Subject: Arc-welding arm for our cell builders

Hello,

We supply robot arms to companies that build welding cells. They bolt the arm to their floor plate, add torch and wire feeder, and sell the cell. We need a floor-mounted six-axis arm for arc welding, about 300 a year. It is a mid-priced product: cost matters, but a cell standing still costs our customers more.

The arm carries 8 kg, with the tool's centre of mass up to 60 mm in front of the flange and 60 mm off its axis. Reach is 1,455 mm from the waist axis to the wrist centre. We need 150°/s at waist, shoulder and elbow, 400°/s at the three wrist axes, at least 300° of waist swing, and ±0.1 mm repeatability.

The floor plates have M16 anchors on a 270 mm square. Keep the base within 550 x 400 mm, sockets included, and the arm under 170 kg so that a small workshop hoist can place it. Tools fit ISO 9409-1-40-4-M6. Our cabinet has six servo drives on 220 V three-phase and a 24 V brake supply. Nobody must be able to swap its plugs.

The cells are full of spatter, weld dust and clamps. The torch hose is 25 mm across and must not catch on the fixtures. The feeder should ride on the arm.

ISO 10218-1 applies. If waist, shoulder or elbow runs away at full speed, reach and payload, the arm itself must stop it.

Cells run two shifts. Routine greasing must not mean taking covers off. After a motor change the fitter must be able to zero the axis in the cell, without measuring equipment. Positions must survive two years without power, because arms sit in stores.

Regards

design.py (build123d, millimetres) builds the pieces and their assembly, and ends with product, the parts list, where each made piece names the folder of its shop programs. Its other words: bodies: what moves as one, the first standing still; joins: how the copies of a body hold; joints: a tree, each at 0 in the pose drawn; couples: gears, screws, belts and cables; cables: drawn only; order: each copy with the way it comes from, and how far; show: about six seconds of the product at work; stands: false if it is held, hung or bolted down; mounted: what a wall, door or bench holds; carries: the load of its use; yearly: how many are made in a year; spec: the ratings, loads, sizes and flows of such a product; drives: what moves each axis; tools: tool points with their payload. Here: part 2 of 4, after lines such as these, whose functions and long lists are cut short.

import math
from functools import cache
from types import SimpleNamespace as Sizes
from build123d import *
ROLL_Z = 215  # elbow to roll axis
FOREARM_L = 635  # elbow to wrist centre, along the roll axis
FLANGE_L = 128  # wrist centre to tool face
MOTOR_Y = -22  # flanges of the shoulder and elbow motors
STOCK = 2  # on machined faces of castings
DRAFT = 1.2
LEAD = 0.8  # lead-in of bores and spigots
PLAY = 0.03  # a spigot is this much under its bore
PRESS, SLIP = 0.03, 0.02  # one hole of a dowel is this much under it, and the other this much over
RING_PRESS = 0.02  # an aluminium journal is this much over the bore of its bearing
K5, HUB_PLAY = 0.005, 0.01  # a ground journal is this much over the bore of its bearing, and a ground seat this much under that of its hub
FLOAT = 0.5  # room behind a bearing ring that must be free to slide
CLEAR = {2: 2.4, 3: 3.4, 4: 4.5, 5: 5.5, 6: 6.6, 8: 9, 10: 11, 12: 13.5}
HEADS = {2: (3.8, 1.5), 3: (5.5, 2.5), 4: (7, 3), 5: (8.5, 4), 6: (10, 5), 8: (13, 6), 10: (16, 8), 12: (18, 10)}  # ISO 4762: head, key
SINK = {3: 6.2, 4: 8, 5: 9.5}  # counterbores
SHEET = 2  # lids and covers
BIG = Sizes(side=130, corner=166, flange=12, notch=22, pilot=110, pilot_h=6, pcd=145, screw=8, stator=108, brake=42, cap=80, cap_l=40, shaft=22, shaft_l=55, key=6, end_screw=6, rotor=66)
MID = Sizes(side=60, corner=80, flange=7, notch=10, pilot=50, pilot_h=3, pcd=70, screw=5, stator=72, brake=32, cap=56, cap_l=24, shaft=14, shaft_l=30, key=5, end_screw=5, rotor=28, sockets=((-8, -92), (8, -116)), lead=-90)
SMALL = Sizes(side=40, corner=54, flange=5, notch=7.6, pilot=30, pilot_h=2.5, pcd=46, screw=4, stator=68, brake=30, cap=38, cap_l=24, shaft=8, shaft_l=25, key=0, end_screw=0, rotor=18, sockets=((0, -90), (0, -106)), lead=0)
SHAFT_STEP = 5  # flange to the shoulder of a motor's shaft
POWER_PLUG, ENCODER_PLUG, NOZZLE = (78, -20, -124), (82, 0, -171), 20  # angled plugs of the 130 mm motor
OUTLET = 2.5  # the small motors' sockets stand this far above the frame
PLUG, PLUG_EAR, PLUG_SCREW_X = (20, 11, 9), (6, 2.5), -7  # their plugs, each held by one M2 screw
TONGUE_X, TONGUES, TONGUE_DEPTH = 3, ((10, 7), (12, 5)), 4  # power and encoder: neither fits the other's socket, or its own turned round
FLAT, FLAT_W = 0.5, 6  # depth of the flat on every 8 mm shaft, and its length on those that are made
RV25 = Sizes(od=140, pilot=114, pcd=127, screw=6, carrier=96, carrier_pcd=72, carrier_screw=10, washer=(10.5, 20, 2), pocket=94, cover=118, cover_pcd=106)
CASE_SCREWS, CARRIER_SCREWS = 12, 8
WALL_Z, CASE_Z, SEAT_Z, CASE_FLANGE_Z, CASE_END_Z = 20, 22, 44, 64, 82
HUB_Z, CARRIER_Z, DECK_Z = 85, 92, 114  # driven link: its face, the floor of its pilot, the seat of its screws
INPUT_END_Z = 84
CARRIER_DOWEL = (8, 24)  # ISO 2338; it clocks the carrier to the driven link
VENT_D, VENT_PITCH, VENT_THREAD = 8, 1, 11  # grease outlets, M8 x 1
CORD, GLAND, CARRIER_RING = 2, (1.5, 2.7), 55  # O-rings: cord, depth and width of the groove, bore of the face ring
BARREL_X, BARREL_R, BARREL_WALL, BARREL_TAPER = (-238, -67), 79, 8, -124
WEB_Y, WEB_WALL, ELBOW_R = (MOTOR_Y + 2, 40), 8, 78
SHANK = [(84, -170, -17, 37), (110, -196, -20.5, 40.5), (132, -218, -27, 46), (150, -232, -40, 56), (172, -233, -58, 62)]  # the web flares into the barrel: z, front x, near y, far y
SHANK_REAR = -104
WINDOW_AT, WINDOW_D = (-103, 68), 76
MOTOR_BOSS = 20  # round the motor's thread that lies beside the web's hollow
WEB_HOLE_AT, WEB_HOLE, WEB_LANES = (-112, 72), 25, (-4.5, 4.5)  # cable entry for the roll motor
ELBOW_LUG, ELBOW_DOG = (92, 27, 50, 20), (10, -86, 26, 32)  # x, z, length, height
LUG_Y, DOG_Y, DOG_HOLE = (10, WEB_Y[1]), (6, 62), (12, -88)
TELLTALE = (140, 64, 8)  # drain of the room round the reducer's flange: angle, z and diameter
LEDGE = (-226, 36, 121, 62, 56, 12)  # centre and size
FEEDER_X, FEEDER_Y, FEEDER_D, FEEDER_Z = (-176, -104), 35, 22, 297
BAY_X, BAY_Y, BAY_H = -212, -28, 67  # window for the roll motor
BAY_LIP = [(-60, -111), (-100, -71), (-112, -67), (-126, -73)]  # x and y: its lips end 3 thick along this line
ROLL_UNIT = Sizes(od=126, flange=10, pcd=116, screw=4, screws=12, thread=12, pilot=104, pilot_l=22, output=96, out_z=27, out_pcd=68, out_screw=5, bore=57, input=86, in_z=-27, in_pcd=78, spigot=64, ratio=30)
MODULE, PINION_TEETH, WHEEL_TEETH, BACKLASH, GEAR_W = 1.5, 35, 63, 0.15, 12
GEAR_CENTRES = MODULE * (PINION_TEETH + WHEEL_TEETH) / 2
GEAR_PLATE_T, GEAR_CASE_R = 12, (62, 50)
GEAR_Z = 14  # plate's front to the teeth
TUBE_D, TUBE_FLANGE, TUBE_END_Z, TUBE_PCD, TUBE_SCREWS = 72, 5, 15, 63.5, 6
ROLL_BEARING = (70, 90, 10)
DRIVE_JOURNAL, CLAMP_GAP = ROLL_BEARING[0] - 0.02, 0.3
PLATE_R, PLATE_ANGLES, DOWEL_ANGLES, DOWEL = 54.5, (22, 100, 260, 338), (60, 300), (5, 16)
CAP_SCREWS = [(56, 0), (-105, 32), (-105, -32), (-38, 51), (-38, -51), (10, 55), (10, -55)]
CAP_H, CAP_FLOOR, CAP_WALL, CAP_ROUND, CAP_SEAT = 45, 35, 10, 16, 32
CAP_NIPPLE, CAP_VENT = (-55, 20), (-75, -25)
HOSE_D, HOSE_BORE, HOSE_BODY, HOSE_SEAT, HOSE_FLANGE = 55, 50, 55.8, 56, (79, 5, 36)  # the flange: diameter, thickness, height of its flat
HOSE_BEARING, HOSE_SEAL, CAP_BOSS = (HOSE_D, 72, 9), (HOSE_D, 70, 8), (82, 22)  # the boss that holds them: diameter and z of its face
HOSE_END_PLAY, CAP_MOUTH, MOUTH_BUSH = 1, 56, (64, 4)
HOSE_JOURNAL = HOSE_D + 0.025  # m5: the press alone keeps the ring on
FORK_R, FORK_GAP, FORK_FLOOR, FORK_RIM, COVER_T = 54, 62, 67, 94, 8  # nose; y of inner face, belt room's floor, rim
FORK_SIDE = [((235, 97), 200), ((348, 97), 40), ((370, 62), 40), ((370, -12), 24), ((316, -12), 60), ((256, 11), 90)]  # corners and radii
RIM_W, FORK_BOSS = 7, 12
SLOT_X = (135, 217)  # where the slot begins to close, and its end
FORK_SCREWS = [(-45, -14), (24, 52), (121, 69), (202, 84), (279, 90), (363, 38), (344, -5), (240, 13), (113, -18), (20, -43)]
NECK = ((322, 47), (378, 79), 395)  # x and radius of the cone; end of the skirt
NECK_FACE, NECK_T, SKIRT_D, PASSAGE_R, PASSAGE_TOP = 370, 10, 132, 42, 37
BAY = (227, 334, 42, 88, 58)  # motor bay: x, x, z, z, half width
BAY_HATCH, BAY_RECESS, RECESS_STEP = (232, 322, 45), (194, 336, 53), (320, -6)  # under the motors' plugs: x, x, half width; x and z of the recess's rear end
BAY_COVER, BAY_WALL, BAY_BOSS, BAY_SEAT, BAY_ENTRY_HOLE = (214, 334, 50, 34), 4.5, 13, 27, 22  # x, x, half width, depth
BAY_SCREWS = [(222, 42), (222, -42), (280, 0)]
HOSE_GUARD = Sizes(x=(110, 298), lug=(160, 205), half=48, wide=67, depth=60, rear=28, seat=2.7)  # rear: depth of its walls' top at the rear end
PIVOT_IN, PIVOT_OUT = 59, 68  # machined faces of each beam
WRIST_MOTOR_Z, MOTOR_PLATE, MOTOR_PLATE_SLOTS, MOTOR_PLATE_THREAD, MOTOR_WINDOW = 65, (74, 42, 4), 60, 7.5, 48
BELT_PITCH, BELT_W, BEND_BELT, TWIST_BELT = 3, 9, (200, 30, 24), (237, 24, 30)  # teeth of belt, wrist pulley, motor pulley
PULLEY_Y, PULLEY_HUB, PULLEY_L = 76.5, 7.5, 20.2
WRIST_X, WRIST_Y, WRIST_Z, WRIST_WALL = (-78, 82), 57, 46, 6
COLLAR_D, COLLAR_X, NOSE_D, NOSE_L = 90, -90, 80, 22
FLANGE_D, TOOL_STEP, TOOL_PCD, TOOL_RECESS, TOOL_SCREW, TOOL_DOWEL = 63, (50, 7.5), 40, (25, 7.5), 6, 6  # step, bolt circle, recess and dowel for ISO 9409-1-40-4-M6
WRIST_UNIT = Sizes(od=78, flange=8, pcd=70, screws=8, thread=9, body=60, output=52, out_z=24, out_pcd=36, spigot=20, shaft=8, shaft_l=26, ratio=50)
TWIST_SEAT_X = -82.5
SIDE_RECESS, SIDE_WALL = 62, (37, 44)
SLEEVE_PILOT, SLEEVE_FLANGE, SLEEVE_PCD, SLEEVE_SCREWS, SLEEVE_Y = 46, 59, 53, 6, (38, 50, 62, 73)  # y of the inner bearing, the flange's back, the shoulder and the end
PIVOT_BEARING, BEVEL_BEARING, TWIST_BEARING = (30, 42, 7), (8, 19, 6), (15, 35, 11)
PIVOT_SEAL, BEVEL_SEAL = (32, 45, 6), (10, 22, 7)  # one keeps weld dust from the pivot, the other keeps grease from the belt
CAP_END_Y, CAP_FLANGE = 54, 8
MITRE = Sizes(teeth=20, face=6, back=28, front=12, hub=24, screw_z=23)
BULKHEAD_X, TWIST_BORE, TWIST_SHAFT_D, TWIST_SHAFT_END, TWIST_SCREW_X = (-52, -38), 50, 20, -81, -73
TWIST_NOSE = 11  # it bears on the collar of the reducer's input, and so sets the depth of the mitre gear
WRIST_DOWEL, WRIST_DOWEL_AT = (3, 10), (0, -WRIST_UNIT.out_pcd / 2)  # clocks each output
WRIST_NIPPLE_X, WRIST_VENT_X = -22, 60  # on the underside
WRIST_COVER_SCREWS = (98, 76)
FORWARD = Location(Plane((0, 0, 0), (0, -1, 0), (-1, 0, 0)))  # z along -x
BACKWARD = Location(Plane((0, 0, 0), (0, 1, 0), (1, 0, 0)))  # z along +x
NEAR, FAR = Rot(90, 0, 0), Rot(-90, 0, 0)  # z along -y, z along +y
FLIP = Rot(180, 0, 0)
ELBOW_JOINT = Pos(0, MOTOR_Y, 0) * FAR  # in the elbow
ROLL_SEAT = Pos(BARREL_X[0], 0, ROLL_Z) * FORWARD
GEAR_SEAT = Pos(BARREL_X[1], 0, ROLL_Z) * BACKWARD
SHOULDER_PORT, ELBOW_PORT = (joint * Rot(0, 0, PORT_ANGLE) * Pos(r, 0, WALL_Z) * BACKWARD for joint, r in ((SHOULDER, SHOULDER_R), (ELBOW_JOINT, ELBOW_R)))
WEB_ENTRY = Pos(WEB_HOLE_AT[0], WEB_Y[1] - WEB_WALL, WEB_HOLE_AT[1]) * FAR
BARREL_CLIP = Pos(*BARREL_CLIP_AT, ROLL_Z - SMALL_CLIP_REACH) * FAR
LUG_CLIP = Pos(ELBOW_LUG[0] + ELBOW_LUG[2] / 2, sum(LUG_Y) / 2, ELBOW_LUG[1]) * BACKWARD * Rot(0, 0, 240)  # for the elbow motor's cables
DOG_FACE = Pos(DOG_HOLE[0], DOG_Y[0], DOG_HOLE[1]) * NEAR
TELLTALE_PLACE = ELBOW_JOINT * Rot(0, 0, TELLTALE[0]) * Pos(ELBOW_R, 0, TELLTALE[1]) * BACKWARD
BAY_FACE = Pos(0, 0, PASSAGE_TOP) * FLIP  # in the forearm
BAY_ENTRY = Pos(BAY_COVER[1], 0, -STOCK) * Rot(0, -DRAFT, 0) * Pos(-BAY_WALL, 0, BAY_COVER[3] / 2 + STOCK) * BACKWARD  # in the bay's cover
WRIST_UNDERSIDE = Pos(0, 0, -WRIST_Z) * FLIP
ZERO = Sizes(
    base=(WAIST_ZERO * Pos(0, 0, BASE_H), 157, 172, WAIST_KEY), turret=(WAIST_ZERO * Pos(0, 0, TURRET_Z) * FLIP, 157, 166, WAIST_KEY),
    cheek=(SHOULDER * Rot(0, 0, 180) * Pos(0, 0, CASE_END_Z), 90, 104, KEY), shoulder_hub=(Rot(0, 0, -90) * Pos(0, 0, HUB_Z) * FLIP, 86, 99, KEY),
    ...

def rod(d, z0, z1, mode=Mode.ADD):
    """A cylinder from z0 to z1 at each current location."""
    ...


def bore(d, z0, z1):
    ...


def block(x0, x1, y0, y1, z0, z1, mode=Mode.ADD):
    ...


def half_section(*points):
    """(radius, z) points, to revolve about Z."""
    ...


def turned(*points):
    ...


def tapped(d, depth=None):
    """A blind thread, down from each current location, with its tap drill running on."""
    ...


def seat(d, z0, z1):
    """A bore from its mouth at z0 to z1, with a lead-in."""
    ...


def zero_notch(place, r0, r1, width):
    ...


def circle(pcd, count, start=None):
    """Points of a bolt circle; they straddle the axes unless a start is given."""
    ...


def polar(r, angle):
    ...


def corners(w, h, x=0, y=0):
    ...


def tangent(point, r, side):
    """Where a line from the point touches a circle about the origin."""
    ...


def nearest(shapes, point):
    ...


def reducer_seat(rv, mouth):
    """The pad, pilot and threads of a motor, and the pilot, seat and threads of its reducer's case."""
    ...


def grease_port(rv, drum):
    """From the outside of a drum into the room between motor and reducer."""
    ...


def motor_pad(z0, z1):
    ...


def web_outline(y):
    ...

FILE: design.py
@cache
def elbow_casting():
    (x0, x1), (near, far) = BARREL_X, WEB_Y
    length, taper, inner = x1 - x0, BARREL_TAPER - x0, BARREL_R - BARREL_WALL
    with BuildPart() as web:
        extrude(web_outline(near), amount=far - near, dir=(0, 1, 0))
        fillet([e for e in web.edges() if e.length > 200], 13)
    with BuildPart() as shank:
        for z, x, y0, y1 in SHANK:
            with BuildSketch(Plane.XY.offset(z)):
                with Locations(((x + SHANK_REAR) / 2, (y0 + y1) / 2)):
                    RectangleRounded(SHANK_REAR - x, y1 - y0, 0.33 * (y1 - y0))
        loft()
    with BuildPart() as room:
        with BuildSketch(Plane.XZ.offset(-near - WEB_WALL)):
            Polygon((-202, 190), (-202, 130), (-76, -14), (-40, 60), (-64, 96), (-104, 122), (-104, 190), align=None)
            Circle(ELBOW_R, mode=Mode.SUBTRACT)
            with Locations(circle(BIG.pcd, 4)[1]):
                Circle(MOTOR_BOSS / 2, mode=Mode.SUBTRACT)
        extrude(amount=far - near - 2 * WEB_WALL, dir=(0, 1, 0))
        with Locations(Pos(x0, 0, ROLL_Z) * BACKWARD):
            pilot, end = ROLL_UNIT.pilot / 2 - STOCK, ROLL_BEARING[1] / 2
            add(turned((0, -STOCK), (pilot, -STOCK), (pilot, 22), (inner, 32), (inner, taper - 2), (end, length - 18), (end, length + STOCK), (0, length + STOCK)))
        with BuildSketch(Plane.XZ.offset(-BAY_Y)):
            with Locations((BAY_X + length / 2, ROLL_Z)):
                RectangleRounded(length, BAY_H, 6)
        extrude(amount=GEAR_CENTRES + GEAR_CASE_R[1])
        with BuildSketch(Plane.XY.offset(ROLL_Z)):
            Polygon(*BAY_LIP, (BAY_LIP[-1][0], BAY_LIP[0][1]), align=None)
        extrude(amount=GEAR_CASE_R[1], both=True)
        with Locations(Pos(WINDOW_AT[0], 0, WINDOW_AT[1]) * FAR):
            rod(WINDOW_D, near - 1, 20)
    with BuildPart() as elbow:
        add(web.part)
        add(shank.part)
        with Locations(Pos(x0, 0, ROLL_Z) * BACKWARD):
            add(turned((0, -STOCK), (BARREL_R - 3, -STOCK), (BARREL_R, 4), (BARREL_R, taper), (0, taper)))
        with Locations(GEAR_SEAT):  # the barrel runs out into the gear case
            add(loft([gear_case_outline(taper - length, radii=(BARREL_R, 40), centres=46), gear_case_outline(STOCK)], ruled=True, mode=Mode.PRIVATE))
        with Locations(*[(x, s * FEEDER_Y) for x in FEEDER_X for s in (1, -1)]):
            rod(FEEDER_D, ROLL_Z + 40, FEEDER_Z + STOCK)
        with Locations(BARREL_CLIP):
            rod(16, -18, 0)
        with Locations(ELBOW_JOINT):
            rod(2 * ELBOW_R, near - MOTOR_Y, CASE_END_Z + STOCK)
            add(motor_pad(-STOCK, 26))
        for (x, z, length, height), (y0, y1) in ((ELBOW_LUG, LUG_Y), (ELBOW_DOG, DOG_Y)):
            with BuildSketch(Plane.XZ.offset(-y0)):
                with Locations((x, z)):
                    RectangleRounded(length, height, 4)
            extrude(amount=y0 - y1)
        with BuildSketch(Plane.XY.offset(LEDGE[2])):
            with Locations(LEDGE[:2]):
                RectangleRounded(*LEDGE[3:5], 14)
        extrude(amount=LEDGE[5] / 2, both=True)
        add(room.part, mode=Mode.SUBTRACT)
        with Locations(ELBOW_JOINT):
            bore(BIG.pilot - 2 * STOCK, -STOCK, WALL_Z + STOCK)
            bore(RV25.pilot - 2 * STOCK, WALL_Z + STOCK, SEAT_Z + STOCK)
            bore(RV25.od + 2 - 2 * STOCK, SEAT_Z + STOCK, CASE_END_Z + STOCK)
    return elbow.part


PLATE_SCREW_AT = [polar(PLATE_R, a) for a in PLATE_ANGLES]
DOWEL_AT = [polar(PLATE_R, a) for a in DOWEL_ANGLES]
FEEDER_SCREWS = [(x, s * FEEDER_Y, FEEDER_Z) for x in FEEDER_X for s in (1, -1)]


def make_elbow_housing():
    with BuildPart() as elbow:
        add(elbow_casting())
        with Locations(ELBOW_JOINT):
            bore(2 * ELBOW_R + 4, CASE_END_Z, CASE_END_Z + STOCK)
            reducer_seat(RV25, CASE_END_Z)
        with Locations(ELBOW_PORT):
            grease_port(RV25, ELBOW_R)
        with Locations(WEB_ENTRY):
            bore(WEB_HOLE, 0, WEB_WALL)
        with Locations(BARREL_CLIP, LUG_CLIP):
            tapped(5)
        with Locations(DOG_FACE):
            tapped(6)
        with Locations(TELLTALE_PLACE):
            bore(TELLTALE[2], RV25.od / 2 - ELBOW_R, 0)
        zero_notch(*ZERO.drum)
        zero_notch(*ZERO.barrel)
        with Locations(ROLL_SEAT):
            bore(2 * BARREL_R + 2, 0, STOCK)
            seat(ROLL_UNIT.pilot, 0, -ROLL_UNIT.pilot_l - 3)
            with Locations(*circle(ROLL_UNIT.pcd, ROLL_UNIT.screws)):
                tapped(ROLL_UNIT.screw, ROLL_UNIT.thread)
        with Locations(GEAR_SEAT):
            block(-140, 80, -80, 80, 0, STOCK, Mode.SUBTRACT)
            with Locations(*PLATE_SCREW_AT):
                tapped(5)
            with Locations(*DOWEL_AT):
                bore(DOWEL[0] - PRESS, -DOWEL[1] / 2 - 2, 0)
        with Locations(*FEEDER_SCREWS):
            bore(FEEDER_D + 2, 0, STOCK)
            tapped(6)
    return elbow.part


def gear_case_outline(z, inset=0, radii=GEAR_CASE_R, centres=GEAR_CENTRES):
    """Round the wheel at the origin and the pinion beside it."""
    r0, r1 = (r - inset for r in radii)
    angle = 90 + math.degrees(math.asin((r0 - r1) / centres))
    (x0, y0), (x1, y1) = polar(r0, angle), polar(r1, angle)
    x1 -= centres
    with BuildSketch(Plane.XY.offset(z)) as outline:
        with BuildLine():
            ThreePointArc((x0, -y0), (r0, 0), (x0, y0))
            Line((x0, y0), (x1, y1))
            ThreePointArc((x1, y1), (-centres - r1, 0), (x1, -y1))
            Line((x1, -y1), (x0, -y0))
        make_face()
    return outline.sketch


def make_gear_plate():
    with BuildPart() as plate:
        extrude(gear_case_outline(0), amount=GEAR_PLATE_T)
        seat(ROLL_BEARING[1], GEAR_PLATE_T, 0)  # the outer ring floats, and the plate draws off over it with its motor
        with Locations((-GEAR_CENTRES, 0)):
            bore(MID.pilot, 0, GEAR_PLATE_T)
            with Locations(*circle(MID.pcd, 4)):
                bore(MID.screw, 0, GEAR_PLATE_T)
        with Locations(*PLATE_SCREW_AT):
            bore(CLEAR[5], 0, GEAR_PLATE_T)
            bore(SINK[5], GEAR_PLATE_T / 2, GEAR_PLATE_T)
        with Locations(*DOWEL_AT):
            bore(DOWEL[0] + SLIP, 0, GEAR_PLATE_T)
        with Locations(*CAP_SCREWS):
            bore(4, 0, GEAR_PLATE_T)
    return plate.part


@cache
def gear_cap_skin():
    with BuildPart() as skin:
        loft([gear_case_outline(-STOCK), gear_case_outline(CAP_H, 1.5)], ruled=True)
        fillet(skin.edges().group_by(Axis.Z)[-1], CAP_ROUND)
    return skin.part


@cache
def gear_cap_room():
    with BuildPart() as room:
        loft([gear_case_outline(-STOCK, CAP_WALL), gear_case_outline(CAP_FLOOR, CAP_WALL + 2)], ruled=True)
        fillet(room.edges().group_by(Axis.Z)[-1], 8)
        bore(CAP_BOSS[0], CAP_BOSS[1], CAP_H)
        rod(HOSE_BORE, 0, CAP_FLOOR + 3)
    return room.part


CAP_NOTCHES = [Pos(x, y) * Rot(0, 0, math.degrees(math.atan2(y, x - min(max(x, -GEAR_CENTRES), 0)))) for x, y in CAP_SCREWS]  # x points outward
NOTCH_L = 12
HOSE_SEAL_Z = CAP_BOSS[1] + HOSE_BEARING[2] + 2 * FLOAT


def make_gear_cap():
    od, width = HOSE_SEAL[1:]
    with BuildPart() as cap:
        add(gear_cap_skin())
        add(gear_cap_room(), mode=Mode.SUBTRACT)
        block(-140, 80, -80, 80, -STOCK, 0, Mode.SUBTRACT)
        seat(HOSE_BEARING[1], CAP_BOSS[1], HOSE_SEAL_Z)  # the outer ring floats
        bore(od, HOSE_SEAL_Z, HOSE_SEAL_Z + width)
        seat(CAP_MOUTH, CAP_H, HOSE_SEAL_Z)
        for d, point in ((6, CAP_NIPPLE), (VENT_D, CAP_VENT)):
            with Locations(point):
                bore(d, CAP_FLOOR, CAP_H)
        with Locations(*CAP_SCREWS):
            bore(CLEAR[4], 0, CAP_H)
        with BuildSketch(Plane.XY.offset(CAP_SEAT)):
            with Locations(*CAP_NOTCHES), Locations((NOTCH_L / 2, 0)):
                SlotCenterToCenter(NOTCH_L, SINK[4])
        extrude(amount=CAP_H, mode=Mode.SUBTRACT)
    return cap.part


def gear_outline(teeth, z):
    """Involute teeth of 20 degrees, one of them on +x."""
    pitch_r = MODULE * teeth / 2
    base_r, root_r, tip_r = pitch_r * math.cos(math.radians(20)), pitch_r - 1.25 * MODULE, pitch_r + MODULE

    def half_angle(r):
        involute = lambda a: math.tan(a) - a
        return math.degrees((math.pi * MODULE - BACKLASH) / (4 * pitch_r) + involute(math.radians(20)) - involute(math.acos(min(base_r / r, 1))))

    flank = [(r, half_angle(r)) for r in (root_r + 0.4 * MODULE, pitch_r, tip_r)]
    with BuildSketch(Plane.XY.offset(z)) as outline:
        with BuildLine():
            for k in range(teeth):
                mid = 360 * k / teeth
                rise, fall = ([polar(r, mid + s * a) for r, a in flank] for s in (-1, 1))
                ThreePointArc(*rise)
                Line(rise[-1], fall[-1])
                ThreePointArc(*fall)
                ThreePointArc(fall[0], polar(root_r, mid + 180 / teeth), polar(flank[0][0], mid + 360 / teeth - flank[0][1]))
        make_face()
    return outline.sketch


PINION_L = MID.shaft_l - SHAFT_STEP + 0.5
PINION_HUB, PINION_TEETH_Z, PINION_W, PINION_KEYWAY = 26, GEAR_Z - SHAFT_STEP - 1, GEAR_W + 2, MID.shaft / 2 + 2.3


def make_roll_pinion():
    with BuildPart() as pinion:
        extrude(gear_outline(PINION_TEETH, PINION_TEETH_Z), amount=PINION_W)
        rod(PINION_HUB, 0, PINION_L)
        bore(MID.shaft, 0, PINION_L)
        seat(MID.shaft, 0, 2)
        block(0, PINION_KEYWAY, -MID.key / 2, MID.key / 2, 0, PINION_L, Mode.SUBTRACT)  # DIN 6885 keyway
    return pinion.part


WHEEL_HUB, WHEEL_TEETH_Z, TUBE_SPIGOT_L = 75, GEAR_Z - GEAR_PLATE_T, TUBE_END_Z - GEAR_PLATE_T
WHEEL_RECESS = TUBE_SPIGOT_L + CLAMP_GAP


def make_roll_wheel():
    with BuildPart() as wheel:
        extrude(gear_outline(WHEEL_TEETH, WHEEL_TEETH_Z), amount=GEAR_W)
        rod(WHEEL_HUB, 0, WHEEL_TEETH_Z)
        bore(ROLL_UNIT.bore, 0, WHEEL_TEETH_Z + GEAR_W)
        seat(ROLL_BEARING[0], 0, WHEEL_RECESS)
        with Locations(*circle(TUBE_PCD, TUBE_SCREWS)):
            bore(CLEAR[3], 0, WHEEL_TEETH_Z + GEAR_W)
    return wheel.part


DRIVE_TUBE_L = BARREL_X[1] - BARREL_X[0] + ROLL_UNIT.in_z + TUBE_END_Z
DRIVE_SEAT_L = ROLL_BEARING[2] + TUBE_SPIGOT_L


def make_drive_tube():
    r, journal, end = ROLL_UNIT.bore / 2, DRIVE_JOURNAL / 2, DRIVE_TUBE_L
    with BuildPart() as tube:
        revolve(half_section((r, 0), (ROLL_UNIT.input / 2, 0), (ROLL_UNIT.input / 2, TUBE_FLANGE), (TUBE_D / 2, TUBE_FLANGE), (TUBE_D / 2, end - DRIVE_SEAT_L),
                             (journal, end - DRIVE_SEAT_L), (journal, end - 0.5), (journal - 0.5, end), (r, end)), Axis.Z)
        seat(ROLL_UNIT.spigot, 0, 2.5)  # on the spigot of the reducer's input
        with Locations(*circle(ROLL_UNIT.in_pcd, TUBE_SCREWS)):
            bore(CLEAR[3], 0, TUBE_FLANGE)
        with Locations((0, 0, end)), Locations(*circle(TUBE_PCD, TUBE_SCREWS)):
            tapped(3)
    return tube.part


HOSE_CAP_Z = FOREARM_L - NECK_FACE + NECK_T + BARREL_X[1] + GEAR_PLATE_T  # from the tube's flange to the rim of the gear cap
HOSE_SHOULDER, HOSE_L = HOSE_CAP_Z + CAP_BOSS[1] + FLOAT, HOSE_CAP_Z + HOSE_SEAL_Z + HOSE_SEAL[2] - HOSE_END_PLAY
FOREARM_SCREWS = circle(ROLL_UNIT.out_pcd, CARRIER_SCREWS)


def make_hose_tube():
    """Its flange is the washer of the forearm's screws."""
    (flange, t, height), r, spigot, body, journal = HOSE_FLANGE, HOSE_BORE / 2, (HOSE_SEAT - PLAY) / 2, HOSE_BODY / 2, HOSE_JOURNAL / 2
    with BuildPart() as tube:
        revolve(half_section((r + 1, -t), (flange / 2, -t), (flange / 2, 0), (spigot, 0), (spigot, NECK_T), (body, NECK_T + 1), (body, HOSE_SHOULDER), (journal, HOSE_SHOULDER),
                             (journal, HOSE_L - 2), (journal - 0.5, HOSE_L), (r + 0.5, HOSE_L), (r, HOSE_L - 0.5), (r, 1 - t)), Axis.Z)
        block(-flange, flange, height, flange, -t, 0, Mode.SUBTRACT)  # it passes under the motor bay
        with Locations(*FOREARM_SCREWS):
            bore(CLEAR[5], -t, 0)
    return tube.part


# ================================================================ forearm
def belt_centres(teeth, n1, n2):
    """Distance between the pulleys of an endless belt."""
    free = BELT_PITCH * (teeth - (n1 + n2) / 2)
    return (free + math.sqrt(free ** 2 - 2 * (BELT_PITCH * (n1 - n2) / math.pi) ** 2)) / 4


BEND_MOTOR_X, TWIST_MOTOR_X = (math.sqrt(belt_centres(*belt) ** 2 - WRIST_MOTOR_Z ** 2) for belt in (BEND_BELT, TWIST_BELT))
WRIST_MOTORS = ((BEND_MOTOR_X, -1), (TWIST_MOTOR_X, 1))  # x, and the side that the shaft points to


@cache
def fork_side(inset=0):
    """The arched side of the fork, in X and Y."""
    points = [p for p, r in FORK_SIDE]
    top, bottom = tangent(points[0], FORK_R, 1), tangent(points[-1], FORK_R, -1)
    with BuildSketch() as side:
        with BuildLine():
            Polyline(top, *points, bottom)
            ThreePointArc(bottom, (-FORK_R, 0), top)
        make_face()
        for point, r in FORK_SIDE:
            fillet(nearest(side.vertices(), point), r)
        if inset:
            offset(amount=-inset)
    return side.sketch


def belt_room_outline(draft=0):
    with BuildSketch() as outline:
        add(fork_side(RIM_W + draft))
        with Locations(*FORK_SCREWS):
            Circle(FORK_BOSS / 2 + draft, mode=Mode.SUBTRACT)
    return outline.sketch


@cache
def forearm_skin():
    (x0, r0), (x1, r1), end = NECK
    reach = FORK_RIM + STOCK
    with BuildPart() as skin:
        loft([Plane.XZ.offset(y) * fork_side(inset) for y, inset in ((-reach, 0), (0, -1.8), (reach, 0))], ruled=True)
        with Locations(BACKWARD):
            add(turned((0, x0), (r0, x0 + 1), (r1, x1), (r1, end + STOCK), (0, end + STOCK)))
    return skin.part


@cache
def forearm_room():
    """The slot for the wrist, the hose passage, the motor bay and the belt rooms."""
    x0, x1, z0, z1, half = BAY
    with BuildPart() as passage:
        with Locations(BACKWARD):
            rod(2 * PASSAGE_R, SLOT_X[0], NECK_FACE - NECK_T - STOCK)
        block(0, x1 + 6, -half, half, PASSAGE_TOP, z1, Mode.SUBTRACT)
        with Locations(BACKWARD):
            rod(HOSE_SEAT - 2 * STOCK, x1, NECK_FACE + STOCK)
            rod(ROLL_UNIT.output - 2 * STOCK, NECK_FACE + STOCK, NECK_FACE + 6)
            rod(SKIRT_D, NECK_FACE + 6, NECK[2] + 4)
    with BuildPart() as belt_room:
        extrude(Plane.XY.offset(FORK_FLOOR) * belt_room_outline(), amount=FORK_RIM + STOCK - FORK_FLOOR, dir=(0, 0, 1))
        bore(WRIST_UNIT.od + 2, FORK_FLOOR, PIVOT_OUT + STOCK)
    with BuildPart() as room:
        with BuildSketch():
            with Locations((SLOT_X[0], 0)):
                Ellipse(SLOT_X[1] - SLOT_X[0], FORK_GAP)
                Rectangle(SLOT_X[0] + FORK_R + 10, 2 * FORK_GAP, align=(Align.MAX, Align.CENTER))
        extrude(amount=110, both=True)
        with Locations(NEAR, FAR):
            bore(WRIST_UNIT.od + 6, PIVOT_IN - STOCK, FORK_GAP + 1)
            rod(WRIST_UNIT.body - 2 * STOCK, 0, FORK_RIM)
        add(passage.part)
        with BuildSketch(Plane.XZ):
            with Locations(((x0 + x1) / 2, (z0 + z1) / 2)):
                RectangleRounded(x1 - x0, z1 - z0, 3)
            with Locations((x1, z1)):  # the heavy root is cored out
                RectangleRounded(54, 78, 6)
            add(fork_side(RIM_W + 1.5), mode=Mode.INTERSECT)
            with Locations(((x0 + x1) / 2, z1)):
                Rectangle(2 * (x1 - x0), 60, align=(Align.CENTER, Align.MIN), mode=Mode.SUBTRACT)
        extrude(amount=half, both=True)
        add(NEAR * belt_room.part)
        add(mirror(NEAR * belt_room.part, Plane.XZ, mode=Mode.PRIVATE))
        for x, side in WRIST_MOTORS:
            with BuildSketch(Plane.XZ.offset(-side * FORK_FLOOR)):  # pad for the motor plate
                with Locations((x, WRIST_MOTOR_Z)):
                    RectangleRounded(MOTOR_PLATE[0], 24, 6)
            extrude(amount=-side * (PIVOT_OUT + STOCK - FORK_FLOOR), mode=Mode.SUBTRACT)
            block(x - MOTOR_WINDOW / 2, x + MOTOR_WINDOW / 2, 0, side * (PIVOT_OUT + STOCK), z0, z1 - 1)
        front, rear, wide = BAY_RECESS
        block(front, RECESS_STEP[0], -wide, wide, -FORK_R, PASSAGE_TOP)
        block(front, rear, -wide, wide, RECESS_STEP[1], PASSAGE_TOP)
        front, rear, wide = BAY_HATCH
        with BuildSketch(Plane.XY.offset(PASSAGE_TOP)):
            with Locations(((front + rear) / 2, 0)):
                RectangleRounded(rear - front, 2 * wide, 4)
        extrude(amount=z0 - PASSAGE_TOP)
        with Locations(BAY_SCREWS[-1]):  # a pillar between the motors
            bore(FORK_BOSS, PASSAGE_TOP, z1)
    return room.part


@cache
def forearm_casting():
    with BuildPart() as casting:
        add(forearm_skin())
        add(forearm_room(), mode=Mode.SUBTRACT)
    return casting.part


def on_side(side, x, z, y=0):
    """A place on the near (-1) or far (1) beam, with z pointing outward."""
    return Pos(x, side * y, z) * (FAR if side > 0 else NEAR)


def make_forearm():
    with BuildPart() as forearm:
        add(forearm_casting())
        for x, side in WRIST_MOTORS:
            block(-80, 400, side * FORK_RIM, side * (FORK_RIM + STOCK), -80, 120, Mode.SUBTRACT)
            with Locations(on_side(side, 0, 0)):
                bore(WRIST_UNIT.od + 3, PIVOT_OUT, FORK_RIM)
                bore(WRIST_UNIT.od + 8, PIVOT_IN - STOCK, PIVOT_IN)
                seat(WRIST_UNIT.body, PIVOT_OUT, PIVOT_IN)
                with Locations(*circle(WRIST_UNIT.pcd, WRIST_UNIT.screws)):
                    bore(3, PIVOT_IN, PIVOT_OUT)
            with Locations(on_side(side, x, WRIST_MOTOR_Z)):
                block(-MOTOR_PLATE[0] / 2, MOTOR_PLATE[0] / 2, -14, 14, PIVOT_OUT, PIVOT_OUT + STOCK, Mode.SUBTRACT)
                with Locations((MOTOR_PLATE_SLOTS / 2, 0, PIVOT_OUT), (-MOTOR_PLATE_SLOTS / 2, 0, PIVOT_OUT)):
                    tapped(4, MOTOR_PLATE_THREAD)
            with Locations(*[on_side(side, *at, FORK_RIM) for at in FORK_SCREWS]):
                tapped(4)
        with Locations(BACKWARD):
            bore(2 * NECK[1][1] + 2, NECK[2], NECK[2] + 4)
            seat(ROLL_UNIT.output, NECK_FACE + 6, NECK_FACE)
            bore(HOSE_SEAT, NECK_FACE - NECK_T - STOCK, NECK_FACE)
            bore(2 * PASSAGE_R - 4, NECK_FACE - NECK_T - STOCK, NECK_FACE - NECK_T)
            with Locations(*FOREARM_SCREWS):
                bore(CLEAR[5], NECK_FACE - NECK_T, NECK_FACE)
            with Locations((-ROLL_UNIT.out_pcd / 2, 0)):
                bore(DOWEL[0] - PRESS, NECK_FACE - NECK_T, NECK_FACE)
        with Locations(GUARD_PLACE):
            block(HOSE_GUARD.lug[0] - 2, HOSE_GUARD.lug[1] + 2, -HOSE_GUARD.wide - 2, HOSE_GUARD.wide + 2, 0, 6, Mode.SUBTRACT)
            with Locations(*GUARD_SCREWS):
                tapped(4)
        with Locations(BAY_FACE), Locations(*BAY_SCREWS):
            tapped(4)
        zero_notch(*ZERO.skirt)
        zero_notch(*ZERO.fork)
    return forearm.part


def bay_outline(z, inset=0):
    x0, x1, half, depth = BAY_COVER
    with BuildSketch(Plane.XY.offset(z)) as outline:
        with Locations(((x0 + x1) / 2, 0)):
            RectangleRounded(x1 - x0 - 2 * inset, 2 * (half - inset), 8 - inset)
    return outline.sketch


@cache
def bay_cover_skin():
    with BuildPart() as skin:
        extrude(bay_outline(-STOCK), amount=BAY_COVER[3] + STOCK, taper=DRAFT)
        fillet(skin.edges().group_by(Axis.Z)[-1], 2.5)
    return skin.part


@cache
def bay_cover_room():
    floor = BAY_COVER[3] - BAY_WALL
    with BuildPart() as room:
        extrude(bay_outline(-STOCK, BAY_WALL), amount=floor + STOCK, taper=DRAFT)
        with Locations(*BAY_SCREWS):
            add(turned((0, -STOCK), (BAY_BOSS / 2 - 0.7, -STOCK), (BAY_BOSS / 2, floor), (0, floor)), mode=Mode.SUBTRACT)
    return room.part


def make_bay_cover():
    """It shuts the motor bay off from the hose passage, and holds the slack of the wrist motors' leads."""
    with BuildPart() as cover:
        add(bay_cover_skin())
        add(bay_cover_room(), mode=Mode.SUBTRACT)
        block(0, NECK_FACE, -FORK_GAP, FORK_GAP, -STOCK, 0, Mode.SUBTRACT)
        with Locations(*BAY_SCREWS):
            bore(CLEAR[4], 0, BAY_SEAT)
            bore(SINK[4], BAY_SEAT, BAY_COVER[3])
        with Locations(BAY_ENTRY):
            bore(BAY_ENTRY_HOLE, -1, BAY_WALL + 1)
    return cover.part


GUARD_FOOT = tangent(FORK_SIDE[-1][0], FORK_R, -1)
GUARD_PLACE = Pos(GUARD_FOOT[0], 0, GUARD_FOOT[1]) * Rot(0, -math.degrees(math.atan2(GUARD_FOOT[0], -GUARD_FOOT[1])), 0) * Pos(0, 0, HOSE_GUARD.seat) * FLIP
GUARD_SCREWS = corners(29, 121, 182.5)


def make_hose_guard():
    """A folded trough that carries the torch hose under the arch; the edges of its ends, square here, are rounded by hand for the hose."""
    g = HOSE_GUARD
    (x0, x1), (lug0, lug1) = g.x, g.lug
    side = [(g.wide, 0), (g.wide, SHEET), (g.half, SHEET), (g.half, g.depth)]
    room = [(g.half - SHEET, g.depth - SHEET), (g.half - SHEET, 0)]
    with BuildPart() as guard:
        with BuildSketch(Plane.YZ.offset(x0)) as fold:
            Polygon(*side, *[(-y, z) for y, z in side[::-1]], *[(-y, z) for y, z in room[::-1]], *room, align=None)
            for points, r in (((side[3], room[1]), 2 * SHEET), ((side[2], room[0]), SHEET)):
                fillet([nearest(fold.vertices(), (s * y, z, 0)) for s in (1, -1) for y, z in points], r)
        extrude(amount=x1 - x0)
        block(x0 - 1, lug0, -g.wide - 1, g.wide + 1, -1, 3 * SHEET, Mode.SUBTRACT)
        with BuildSketch(Plane.XZ):  # room for the bay's cover
            Polygon((lug1, -1), (x1 + 1, -1), (x1 + 1, g.rear), (lug1, 3 * SHEET + 1), align=None)
        extrude(amount=g.wide + 1, both=True, mode=Mode.SUBTRACT)
        with Locations(*GUARD_SCREWS):
            bore(CLEAR[4], 0, SHEET)
    return guard.part


COVER_SKIN, COVER_SEAT = 3.5, 3.6


@cache
def cover_skin():
    with BuildPart() as skin:
        loft([Plane.XY.offset(z) * fork_side(inset) for z, inset in ((-STOCK, 0), (COVER_T, 0.6))], ruled=True)
        fillet(skin.edges().group_by(Axis.Z)[-1], 3)
    return skin.part


@cache
def cover_room():
    with BuildPart() as room:
        loft([Plane.XY.offset(z) * belt_room_outline(draft) for z, draft in ((-STOCK, 0), (COVER_T - COVER_SKIN, 0.3))], ruled=True)
    return room.part


def make_near_cover():
    with BuildPart() as cover:
        add(cover_skin())
        add(cover_room(), mode=Mode.SUBTRACT)
        block(-80, 400, -80, 120, -STOCK, 0, Mode.SUBTRACT)
        with Locations(*FORK_SCREWS):
            bore(CLEAR[4], 0, COVER_T)
            bore(SINK[4], COVER_SEAT, COVER_T)
    return cover.part


def make_far_cover():
    with BuildPart() as cover:
        add(mirror(make_near_cover(), Plane.XZ, mode=Mode.PRIVATE))
    return cover.part


MOTOR_PLATE_SCREWS = circle(SMALL.pcd, 2, 45)


def make_motor_plate():
    with BuildPart() as plate:
        with BuildSketch() as outline:
            half = [(MOTOR_PLATE[0] / 2, -8), (MOTOR_PLATE[0] / 2, 8), (20, MOTOR_PLATE[1] / 2), (-20, MOTOR_PLATE[1] / 2)]
            Polygon(*half, *[(-x, -y) for x, y in half], align=None)
            fillet(outline.vertices(), 3)
            Circle(SMALL.pilot / 2 + 0.15, mode=Mode.SUBTRACT)
            with Locations((MOTOR_PLATE_SLOTS / 2, 0), (-MOTOR_PLATE_SLOTS / 2, 0)):
                SlotCenterToCenter(3, CLEAR[4], mode=Mode.SUBTRACT)  # to tension the belt
        extrude(amount=MOTOR_PLATE[2])
        with Locations(*MOTOR_PLATE_SCREWS):
            bore(SMALL.screw, 0, MOTOR_PLATE[2])
    return plate.part


# ================================================================ wrist
@cache
def wrist_skin():
    x0, x1 = WRIST_X
    with BuildPart() as skin:
        with BuildSketch(Plane.XY) as plan:
            with Locations(((x0 + x1 + STOCK + 1) / 2, 0)):
                Rectangle(x1 + STOCK + 1 - x0, 2 * WRIST_Y)
            fillet(plan.vertices().group_by(Axis.X)[0], 10)
        extrude(amount=WRIST_Z, both=True, taper=DRAFT)
        fillet([e for e in skin.edges() if abs(e.center().Z) > WRIST_Z - 0.1 and e.center().X < x1 - 1], 7)
        with Locations(FORWARD):
            add(turned((0, -x0 - 9), (COLLAR_D / 2 - 1, -x0 - 9), (COLLAR_D / 2 - 1, STOCK - COLLAR_X), (0, STOCK - COLLAR_X)))
    return skin.part


@cache
def wrist_room():
    """The gear room, open to the back."""
    with BuildPart() as room:
        with BuildSketch(Plane.YZ.offset(BULKHEAD_X[1])):
            RectangleRounded(2 * (SIDE_WALL[0] - STOCK), 2 * (WRIST_Z - WRIST_WALL), 8)
        extrude(amount=90)
        with BuildSketch(Plane.YZ.offset(SIDE_RECESS / 2 + 7)):
            RectangleRounded(2 * (WRIST_Y - WRIST_WALL), 2 * (WRIST_Z - WRIST_WALL), 8)
            with Locations(*corners(*WRIST_COVER_SCREWS)):
                Circle(6, mode=Mode.SUBTRACT)
        extrude(amount=WRIST_X[1] - SIDE_RECESS / 2)
        with Locations(FORWARD):
            rod(TWIST_BEARING[1] - 2 * STOCK, 0, -BULKHEAD_X[0])
            rod(TWIST_BORE, -BULKHEAD_X[0], STOCK - COLLAR_X)
    return room.part

@cache
def wrist_casting():
    with BuildPart() as casting:
        add(wrist_skin())
        add(wrist_room(), mode=Mode.SUBTRACT)
    return casting.part


WRIST_BACK = Pos(WRIST_X[1], 0, 0) * BACKWARD


def make_wrist_housing():
    inner, outer = SIDE_WALL
    with BuildPart() as wrist:
        add(wrist_casting())
        with Locations(NEAR, FAR):
            bore(SIDE_RECESS, outer, WRIST_Y)
        with Locations(FAR):
            seat(SLEEVE_PILOT, outer, 0)
            bore(SLEEVE_PILOT - 2, -inner, 0)
            with Locations(*circle(SLEEVE_PCD, SLEEVE_SCREWS)):
                bore(3, inner - STOCK, outer)
        with Locations(NEAR):
            seat(WRIST_UNIT.spigot, outer, 0)
            with Locations(*circle(WRIST_UNIT.out_pcd, WRIST_UNIT.screws)):
                bore(CLEAR[3], inner, outer)
        with Locations(NEAR * FLIP), Locations(WRIST_DOWEL_AT):
            bore(WRIST_DOWEL[0] - PRESS, -outer, -inner)
        for d, x in ((6, WRIST_NIPPLE_X), (VENT_D, WRIST_VENT_X)):
            with Locations(WRIST_UNDERSIDE * Pos(x, 0)):
                bore(d, -WRIST_WALL, 0)
        zero_notch(*ZERO.wrist)
        with Locations(FORWARD):
            bore(COLLAR_D + 2, -COLLAR_X, STOCK + 2 - COLLAR_X)
            seat(WRIST_UNIT.od, -COLLAR_X, -TWIST_SEAT_X)
            seat(TWIST_BEARING[1], -BULKHEAD_X[0], -BULKHEAD_X[1])
            with Locations((0, 0, -TWIST_SEAT_X)), Locations(*circle(WRIST_UNIT.pcd, WRIST_UNIT.screws)):
                tapped(3, WRIST_UNIT.thread)
        with Locations(WRIST_BACK):
            block(-70, 70, -60, 60, 0, STOCK + 2, Mode.SUBTRACT)
            with Locations(*corners(*WRIST_COVER_SCREWS)):
                tapped(3)
    return wrist.part


def make_wrist_cover():
    with BuildPart() as cover:
        with BuildSketch():
            RectangleRounded(2 * WRIST_Y - 2, 2 * WRIST_Z - 1, 7)
            with Locations(*corners(*WRIST_COVER_SCREWS)):
                Circle(CLEAR[3] / 2, mode=Mode.SUBTRACT)
        extrude(amount=SHEET)
    return cover.part


NOSE_SEAT = 10


def make_nose_cap():
    r, inner = NOSE_D / 2, WRIST_UNIT.body / 2 + 0.05
    with BuildPart() as cap:
        revolve(half_section((inner + 0.5, 0), (r, 0), (r, NOSE_L - 1), (r - 1, NOSE_L), (inner, NOSE_L), (inner, 0.5)), Axis.Z)
        with Locations(*circle(WRIST_UNIT.pcd, WRIST_UNIT.screws)):
            bore(CLEAR[3], 0, NOSE_L)
            bore(SINK[3], NOSE_SEAT, NOSE_L)
        zero_notch(*ZERO.nose)
    return cap.part


TOOL_T = FLANGE_L + TWIST_SEAT_X - WRIST_UNIT.flange - WRIST_UNIT.out_z
TOOL_SEAT = 7


def make_tool_flange():
    r, front, rim = FLANGE_D / 2, TOOL_STEP[0] / 2, TOOL_T - TOOL_STEP[1]
    with BuildPart() as flange:
        revolve(half_section((0, 0), (r - 0.5, 0), (r, 0.5), (r, rim - 0.5), (r - 0.5, rim), (front, rim), (front, TOOL_T - 0.5), (front - 0.5, TOOL_T), (0, TOOL_T)), Axis.Z)
        seat(TOOL_RECESS[0], TOOL_T, TOOL_T - TOOL_RECESS[1])
        seat(WRIST_UNIT.spigot, 0, TOOL_T)
        with Locations(*circle(WRIST_UNIT.out_pcd, WRIST_UNIT.screws)):
            bore(CLEAR[3], 0, TOOL_T)
            bore(SINK[3], TOOL_SEAT, TOOL_T)
        with Locations(*circle(TOOL_PCD, 4)):
            bore(TOOL_SCREW, 0, TOOL_T)
        with Locations((0, TOOL_PCD / 2)):
            bore(TOOL_DOWEL, 0, TOOL_T)
        with Locations(WRIST_DOWEL_AT):
            bore(WRIST_DOWEL[0] - PRESS, 0, WRIST_DOWEL[1] / 2)
        zero_notch(*ZERO.flange)
    return flange.part


SLEEVE_END_Y = SLEEVE_Y[0] - BEVEL_SEAL[2]


def make_pivot_sleeve():
    y0, y1, y2, y3 = SLEEVE_Y
    pilot, neck, journal, face = (SLEEVE_PILOT - PLAY) / 2, PIVOT_SEAL[0] / 2, (PIVOT_BEARING[0] + RING_PRESS) / 2, SIDE_WALL[1]
    od, width = BEVEL_BEARING[1:]
    with BuildPart() as sleeve:
        revolve(half_section((0, SLEEVE_END_Y), (pilot - 0.5, SLEEVE_END_Y), (pilot, SLEEVE_END_Y + 0.5), (pilot, face), (SLEEVE_FLANGE / 2, face), (SLEEVE_FLANGE / 2, y1), (neck, y1),
                             (neck, y2 - 1), (neck - 0.3, y2), (journal, y2), (journal, y3 - 0.5), (journal - 0.5, y3), (0, y3)), Axis.Z)
        bore(od - 3, y0, y3)
        seat(BEVEL_SEAL[1], SLEEVE_END_Y, y0)
        seat(od, y0, y0 + width)
        seat(od, y3, y3 - width)
        with Locations(*circle(SLEEVE_PCD, SLEEVE_SCREWS)):
            bore(CLEAR[3], face, y1)
    return sleeve.part


def make_bearing_cap():
    spigot, y0, y1 = (WRIST_UNIT.body - PLAY) / 2, CAP_END_Y, PIVOT_OUT + CAP_FLANGE
    with BuildPart() as cap:
        revolve(half_section((0, y0), (spigot - 0.5, y0), (spigot, y0 + 0.5), (spigot, PIVOT_OUT), (WRIST_UNIT.od / 2, PIVOT_OUT), (WRIST_UNIT.od / 2, y1), (0, y1)), Axis.Z)
        seat(PIVOT_BEARING[1], y1, y0)  # the outer ring floats: the bend reducer alone locates the wrist
        seat(PIVOT_SEAL[1], y0, y0 + PIVOT_SEAL[2])
        with Locations(*circle(WRIST_UNIT.pcd, WRIST_UNIT.screws)):
            bore(CLEAR[3], PIVOT_OUT, y1)
    return cap.part


SHAFT_D, COLLAR = WRIST_UNIT.shaft, 11
HUB_SEAT, BEVEL_JOURNAL, TWIST_JOURNAL = SHAFT_D - HUB_PLAY, BEVEL_BEARING[0] + K5, TWIST_BEARING[0] + K5
BEVEL_SHAFT_END = PULLEY_Y + PULLEY_L - 0.5


def flat(z0, z1):
    """The flat for a set screw on an 8 mm shaft, toward +x."""
    block(SHAFT_D / 2 - FLAT, SHAFT_D, -SHAFT_D, SHAFT_D, z0, z1, Mode.SUBTRACT)


def make_bevel_shaft():
    r, track, journal, end = HUB_SEAT / 2, BEVEL_SEAL[0] / 2, BEVEL_JOURNAL / 2, BEVEL_SHAFT_END
    with BuildPart() as shaft:
        revolve(half_section((0, MITRE.front), (r - 0.5, MITRE.front), (r, MITRE.front + 0.5), (r, MITRE.back), (track - 0.3, MITRE.back), (track, MITRE.back + 1), (track, SLEEVE_Y[0]),
                             (journal, SLEEVE_Y[0]), (journal, SLEEVE_Y[3]), (r, SLEEVE_Y[3] + 1), (r, end - 0.5), (r - 0.5, end), (0, end)), Axis.Z)
        flat(MITRE.screw_z - FLAT_W / 2, MITRE.screw_z + FLAT_W / 2)
        flat(PULLEY_Y + (PULLEY_HUB - FLAT_W) / 2, PULLEY_Y + (PULLEY_HUB + FLAT_W) / 2)
    return shaft.part


SPACER_L, SPACER_BORE = PULLEY_Y - SLEEVE_Y[3], SHAFT_D + 0.2


def make_spacer():
    with BuildPart() as spacer:
        rod(COLLAR, 0, SPACER_L)
        bore(SPACER_BORE, 0, SPACER_L)
    return spacer.part


TWIST_SOCKET = -TWIST_SEAT_X + WRIST_UNIT.flange - WRIST_UNIT.shaft_l - 2


def make_twist_shaft():
    r, journal, shoulder, end = HUB_SEAT / 2, TWIST_JOURNAL / 2, -BULKHEAD_X[0] - 1, -TWIST_SHAFT_END
    with BuildPart() as shaft:
        revolve(half_section((0, MITRE.front), (r - 0.5, MITRE.front), (r, MITRE.front + 0.5), (r, MITRE.back), (journal - 0.5, MITRE.back), (journal, MITRE.back + 0.5),
                             (journal, shoulder), (TWIST_SHAFT_D / 2, shoulder), (TWIST_SHAFT_D / 2, end), (TWIST_NOSE / 2, end), (TWIST_NOSE / 2, -TWIST_SEAT_X), (0, -TWIST_SEAT_X)), Axis.Z)
        bore(SHAFT_D, TWIST_SOCKET, -TWIST_SEAT_X)
        flat(MITRE.screw_z - FLAT_W / 2, MITRE.screw_z + FLAT_W / 2)
        with Locations(Pos(0, 0, -TWIST_SCREW_X) * BACKWARD):
            bore(4, 0, TWIST_SHAFT_D)
    return shaft.part


# ================================================================ bought parts
@cache
def cap_screw(d, length):
    """ISO 4762."""
    head, key = HEADS[d]
    with BuildPart() as screw:
        revolve(half_section((0, -length), (d / 2 - 0.4, -length), (d / 2, 0.4 - length), (d / 2, 0), (head / 2, 0), (head / 2, 0.9 * d), (head / 2 - 0.1 * d, d), (0, d)), Axis.Z)
        with BuildSketch(Plane.XY.offset(d)):
            RegularPolygon(key / 2, 6, major_radius=False)
        extrude(amount=-0.55 * d, mode=Mode.SUBTRACT)
    return screw.part


@cache
def set_screw(d, length):
    """ISO 4026."""
    with BuildPart() as screw:
        revolve(half_section((0, -length), (d / 2 - 0.45, -length), (d / 2, 0.45 - length), (d / 2, 0), (0, 0)), Axis.Z)
        with BuildSketch():
            RegularPolygon(d / 4, 6, major_radius=False)
        extrude(amount=-0.4 * length, mode=Mode.SUBTRACT)
    return screw.part


@cache
def dowel(d, length):
    """ISO 2338."""
    r, c = d / 2, d / 10
    return turned((0, 0), (r - c, 0), (r, c), (r, length - c), (r - c, length), (0, length))


@cache
def ring(d, od, width):
    with BuildPart() as part:
        rod(od, 0, width)
        bore(d, 0, width)
    return part.part


def inner_ring(d, od, width):
    return ring(d, d + 0.32 * (od - d), width)


def outer_ring(d, od, width):
    r, outer = (d + 0.32 * (od - d) + 0.6) / 2, od / 2
    return turned((r, 0), (outer - 0.3, 0), (outer, 0.3), (outer, width - 0.3), (outer - 0.3, width), (r, width))


@cache
def o_ring(d):
    with BuildPart() as part:
        Torus((d + CORD) / 2, CORD / 2)
    return part.part


def gland(d, z):
    """An O-ring's groove in a spigot."""
    with Locations((0, 0, z - GLAND[1] / 2)):
        add(ring(d - 2 * GLAND[0], d + 2, GLAND[1]), mode=Mode.SUBTRACT)


def lip_seal(d, od, width):
    """DIN 3760 A, with its lip and its rim as they are before fitting."""
    r, h = d / 2, (od - d) / 2
    return turned((r + 0.2 * h, 0), (r + 0.93 * h, 0), (r + h + 0.1, 0.1 * width), (r + h + 0.1, width), (r + 0.75 * h, width), (r + 0.72 * h, 0.28 * width), (r + 0.3 * h, 0.28 * width),
                  (r + 0.3 * h, 0.95 * width), (r + 0.2 * h, 0.95 * width), (r - 0.1 * h, 0.72 * width))


def motor_section(m, z):
    """The frame, with its corners hollowed for the screws."""
    with BuildSketch(Plane.XY.offset(z)) as section:
        Rectangle(m.side, m.side)
        with Locations(*corners(m.side, m.side)):
            RectangleRounded(2 * m.notch, 2 * m.notch, 0.4 * m.notch, mode=Mode.SUBTRACT)
    return section.sketch


def journal(m):
    return m.shaft + 3


def socket_place(m, signal):
    """The face of a small motor's power or encoder socket; the lead leaves along x."""
    return Pos(m.side / 2 + OUTLET, *m.sockets[signal]) * BACKWARD * Rot(0, 0, m.lead)


def motor_socket(m, signal):
    (length, width), (x, y) = PLUG[:2], TONGUES[signal]
    with Locations(socket_place(m, signal)):
        block(-length / 2, length / 2, -width / 2, width / 2, -0.2 * m.side - OUTLET, 0)
        block(TONGUE_X - x / 2, TONGUE_X + x / 2, -y / 2, y / 2, -TONGUE_DEPTH, 0, Mode.SUBTRACT)
        with Locations((PLUG_SCREW_X, 0)):
            bore(2, -TONGUE_DEPTH - 1, 0)


def motor_plug(signal):
    (length, width, height), (x, y) = PLUG, (size - 0.2 for size in TONGUES[signal])
    with BuildPart() as plug:
        block(PLUG_EAR[0] - length / 2, length / 2, -width / 2, width / 2, 0, height)
        chamfer(plug.edges().group_by(Axis.Z)[-1], 0.5)
        block(-length / 2, 0, -width / 2, width / 2, 0, PLUG_EAR[1])
        block(TONGUE_X - x / 2, TONGUE_X + x / 2, -y / 2, y / 2, 0.5 - TONGUE_DEPTH, 0)
        chamfer(plug.edges().group_by(Axis.Z)[0], 0.5)
        with Locations((PLUG_SCREW_X, 0)):
            bore(CLEAR[2], 0, height)
    return plug.part


def motor_stator(m):
    with BuildPart() as stator:
        with BuildSketch():
            Rectangle(m.side, m.side)
            Circle(m.corner / 2, mode=Mode.INTERSECT)
            with Locations(*circle(m.pcd, 4)):
                Circle(CLEAR[m.screw] / 2, mode=Mode.SUBTRACT)
        extrude(amount=-m.flange)
        extrude(motor_section(m, -m.flange), amount=m.flange - m.stator)
        rod(m.pilot - PLAY, 0, m.pilot_h)
        bore(journal(m) + 0.1, -m.stator, m.pilot_h)
        bore(m.rotor + 1, 8 - m.stator, -m.flange - 8)
        if m is BIG:
            gland(m.pilot, m.pilot_h / 2)
            with PolarLocations(m.side / 2, 4):  # sunk panels of the frame
                block(-1.5, 1, -34, 34, 8 - m.stator, -m.flange - 8, Mode.SUBTRACT)
    return stator.part


def angled_plug(at, *barrels):
    """A round socket with its plug; the cable leaves toward the flange."""
    x, y, z = at
    with Locations(Pos(0, y, z) * BACKWARD):
        for d, x0, x1 in barrels:
            rod(d, x0, x1)
    with Locations((x, y, z)):
        rod(15, 0, NOZZLE)


def motor_brake(m):
    end, boss = -m.stator - m.brake, 6 * (m is BIG)
    with BuildPart() as brake:
        extrude(motor_section(m, -m.stator), amount=boss - m.brake)
        chamfer(brake.faces().sort_by(Axis.Z)[-1].outer_wire().edges(), m.side / 100)
        if m is BIG:
            chamfer(brake.faces().sort_by(Axis.Z)[0].outer_wire().edges(), 3)
            add(turned((0, end), (52, end), (56, end + boss), (0, end + boss)))
            with Locations(*corners(106, 62)):  # heads of the tie bolts
                rod(8, end + 2, end + boss)
            angled_plug(POWER_PLUG, (28, m.side / 2 - 1, 69), (24, 69, 88))
        else:
            motor_socket(m, 0)
        bore(journal(m) + 0.1, end, -m.stator)
    return brake.part


def motor_encoder(m):
    top = -m.stator - m.brake
    with BuildPart() as encoder:
        rod(m.cap, top - m.cap_l, top)
        fillet(encoder.edges().sort_by(Axis.Z)[0], m.cap / 20)
        if m is BIG:
            rod(m.cap + 12, top - 5, top)
            angled_plug(ENCODER_PLUG, (34, 30, 62), (28, 62, 72), (22, 72, 94))
        else:
            motor_socket(m, 1)
        bore(journal(m) + 1, top - 10, top)
    return encoder.part


def motor_rotor(m):
    with BuildPart() as rotor:
        rod(journal(m), -m.stator - m.brake - 8, SHAFT_STEP if m.key else m.pilot_h)
        rod(m.rotor, 8.5 - m.stator, -m.flange - 8.5)
        rod(m.shaft, 0, m.shaft_l)
        if m.key:
            block(0, m.shaft / 2 + 2, -m.key / 2, m.key / 2, 0.3 * m.shaft_l, m.shaft_l - 3)
            bore(m.end_screw, m.shaft_l - 3 * m.end_screw - 2, m.shaft_l)
        else:
            flat(SHAFT_STEP, m.shaft_l)
    return rotor.part


MAIN_BEARING_Z, MAIN_BEARING_W, MAIN_SEAL_Z = (CASE_Z + 6, CASE_FLANGE_Z - 4), 13, CASE_END_Z - 7


def main_bearing_size(rv):
    return rv.carrier - 10, rv.carrier + 10, MAIN_BEARING_W


def reducer_case(rv):
    od, width = main_bearing_size(rv)[1:]
    with BuildPart() as case:
        rod(rv.pilot - PLAY, CASE_Z, CASE_END_Z)
        chamfer(case.edges().filter_by(GeomType.CIRCLE), LEAD)
        rod(rv.od, SEAT_Z, CASE_FLANGE_Z)
        bore(rv.carrier + 2, CASE_Z, CASE_END_Z)
        for z in MAIN_BEARING_Z:
            bore(od, z, z + width)
        bore(od, MAIN_SEAL_Z, CASE_END_Z)
        gland(rv.pilot, SEAT_Z - 8)
        with Locations(*circle(rv.pcd, CASE_SCREWS, 0)):
            bore(CLEAR[rv.screw], SEAT_Z, CASE_FLANGE_Z)
    return case.part


def main_bearing(rv):
    """An angular-contact ball bearing of the reducer."""
    d, od, width = main_bearing_size(rv)
    r, outer = d / 2 + 0.03, od / 2
    return turned((r, 0.03), (r + 3, 0.03), (r + 3, 2), (outer - 3, 2), (outer - 3, 0), (outer, 0), (outer, width), (outer - 3, width), (outer - 3, width - 2),
                  (r + 3, width - 2), (r + 3, width - 0.03), (r, width - 0.03))


CARRIER_THREAD, INPUT_SLEEVE, INPUT_STEM = 22, 34, 22


def reducer_carrier(rv):
    d, od, width = main_bearing_size(rv)
    with BuildPart() as carrier:
        rod(rv.carrier - PLAY, CASE_Z + 2, CARRIER_Z)
        chamfer(carrier.edges().filter_by(GeomType.CIRCLE), LEAD)
        with Locations(*[(0, 0, z) for z in MAIN_BEARING_Z]):
            add(ring(d, od, width), mode=Mode.SUBTRACT)
        bore(INPUT_SLEEVE + 2, CASE_Z, BIG.shaft_l + 7)
        bore(INPUT_STEM + 1, CASE_Z, CARRIER_Z)
        bore(CARRIER_RING - 3, CARRIER_Z - 6, CARRIER_Z)
        with Locations((0, 0, CARRIER_Z - GLAND[0])):
            add(ring(CARRIER_RING - 0.6, CARRIER_RING - 0.6 + 2 * GLAND[1], GLAND[0]), mode=Mode.SUBTRACT)
        with Locations(*circle(rv.carrier_pcd, CARRIER_SCREWS)):
            bore(rv.carrier_screw, CARRIER_Z - CARRIER_THREAD, CARRIER_Z)
        with Locations((rv.carrier_pcd / 2, 0, CARRIER_Z)):
            bore(CARRIER_DOWEL[0] - PRESS, -CARRIER_DOWEL[1] / 2, 0)
    return carrier.part


def input_gear():
    """Supplied with the reducer, bored for the motor's shaft; the teeth are at the slim end."""
    with BuildPart() as gear:
        rod(INPUT_SLEEVE, 12, BIG.shaft_l + 5)
        rod(INPUT_STEM, BIG.shaft_l, INPUT_END_Z)
        seat(BIG.shaft + PLAY, 12, BIG.shaft_l)
        block(0, BIG.shaft / 2 + 2.8, -BIG.key / 2, BIG.key / 2, 12, BIG.shaft_l, Mode.SUBTRACT)
        bore(CLEAR[BIG.end_screw], BIG.shaft_l, INPUT_END_Z)
    return gear.part


def roll_reducer_housing():
    u = ROLL_UNIT
    with BuildPart() as housing:
        rod(u.pilot - PLAY, -u.pilot_l, u.flange + 9)
        chamfer(housing.edges().filter_by(GeomType.CIRCLE), LEAD)
        rod(u.od, 0, u.flange)
        bore(u.output + 0.2, 3, u.out_z)
        bore(u.spigot + 0.2, -u.pilot_l, 3)
        bore(u.input + 1, -u.pilot_l, u.in_z + 8.3)
        with Locations(*circle(u.pcd, u.screws)):
            bore(CLEAR[u.screw], 0, u.flange)
    return housing.part


def roll_reducer_output():
    u = ROLL_UNIT
    with BuildPart() as output:
        rod(u.output - PLAY, 3.2, u.out_z)
        chamfer(output.edges().filter_by(GeomType.CIRCLE), 0.5)
        bore(u.bore, 0, u.out_z)
        bore(u.spigot + 0.2, 0, 12)
        with Locations(*circle(u.out_pcd, CARRIER_SCREWS)):
            bore(u.out_screw, u.out_z - 12, u.out_z)
        with Locations((u.out_pcd / 2, 0, u.out_z)):
            bore(DOWEL[0] + SLIP, -DOWEL[1] / 2 - 1, 0)
    return output.part


def roll_reducer_input():
    u = ROLL_UNIT
    with BuildPart() as shaft:
        rod(u.spigot - PLAY, u.in_z - 2, 11.8)
        rod(u.input, u.in_z, u.in_z + 8)
        bore(u.bore, u.in_z - 2, 12)
        with Locations(*circle(u.in_pcd, TUBE_SCREWS)):
            bore(3, u.in_z, u.in_z + 7)
    return shaft.part


def wrist_reducer_housing():
    u = WRIST_UNIT
    with BuildPart() as housing:
        rod(u.body - PLAY, 0, u.out_z - 2)
        rod(u.od - PLAY, -u.flange, 0)
        chamfer(housing.edges().group_by(Axis.Z)[0] + housing.edges().group_by(Axis.Z)[-1], 0.5)
        bore(u.output + 0.2, 10, u.out_z)
        bore(40.4, -2.2, 10)
        bore(u.shaft + 4.1, -u.flange, 0)
        with Locations(*circle(u.pcd, u.screws)):
            bore(CLEAR[3], -u.flange, 0)
    return housing.part


def wrist_reducer_output():
    u = WRIST_UNIT
    with BuildPart() as output:
        rod(u.output, 10.2, u.out_z)
        rod(u.spigot - PLAY, u.out_z, u.out_z + 3)
        chamfer(output.edges().group_by(Axis.Z)[-1], 0.5)
        with Locations(*circle(u.out_pcd, u.screws)):
            bore(3, u.out_z - 7, u.out_z)
        with Locations((*WRIST_DOWEL_AT, u.out_z)):
            bore(WRIST_DOWEL[0] + SLIP, -WRIST_DOWEL[1] / 2 - 1, 0)
    return output.part


def wrist_reducer_input():
    u = WRIST_UNIT
    with BuildPart() as shaft:
        rod(40, -2, 10)  # wave generator
        rod(u.shaft + 4, -u.flange, 0)
        rod(u.shaft, -u.shaft_l, 0)
        flat(-u.shaft_l, -u.flange - 1)
    return shaft.part


BELT_LAND, BELT_BACK, BELT_TOOTH, PULLEY_GROOVE = 0.38, 0.8, (1.8, 1, 1.1), (2.2, 1.5, 1.3)  # HTD 3M: width at land and tip, depth
PULLEY_HUB_D, PULLEY_FLANGE = {24: 16, 30: 20}, 1.2
BELT_Y = PULLEY_Y + (PULLEY_HUB + PULLEY_L) / 2


def pitch_radius(teeth):
    return teeth * BELT_PITCH / (2 * math.pi)
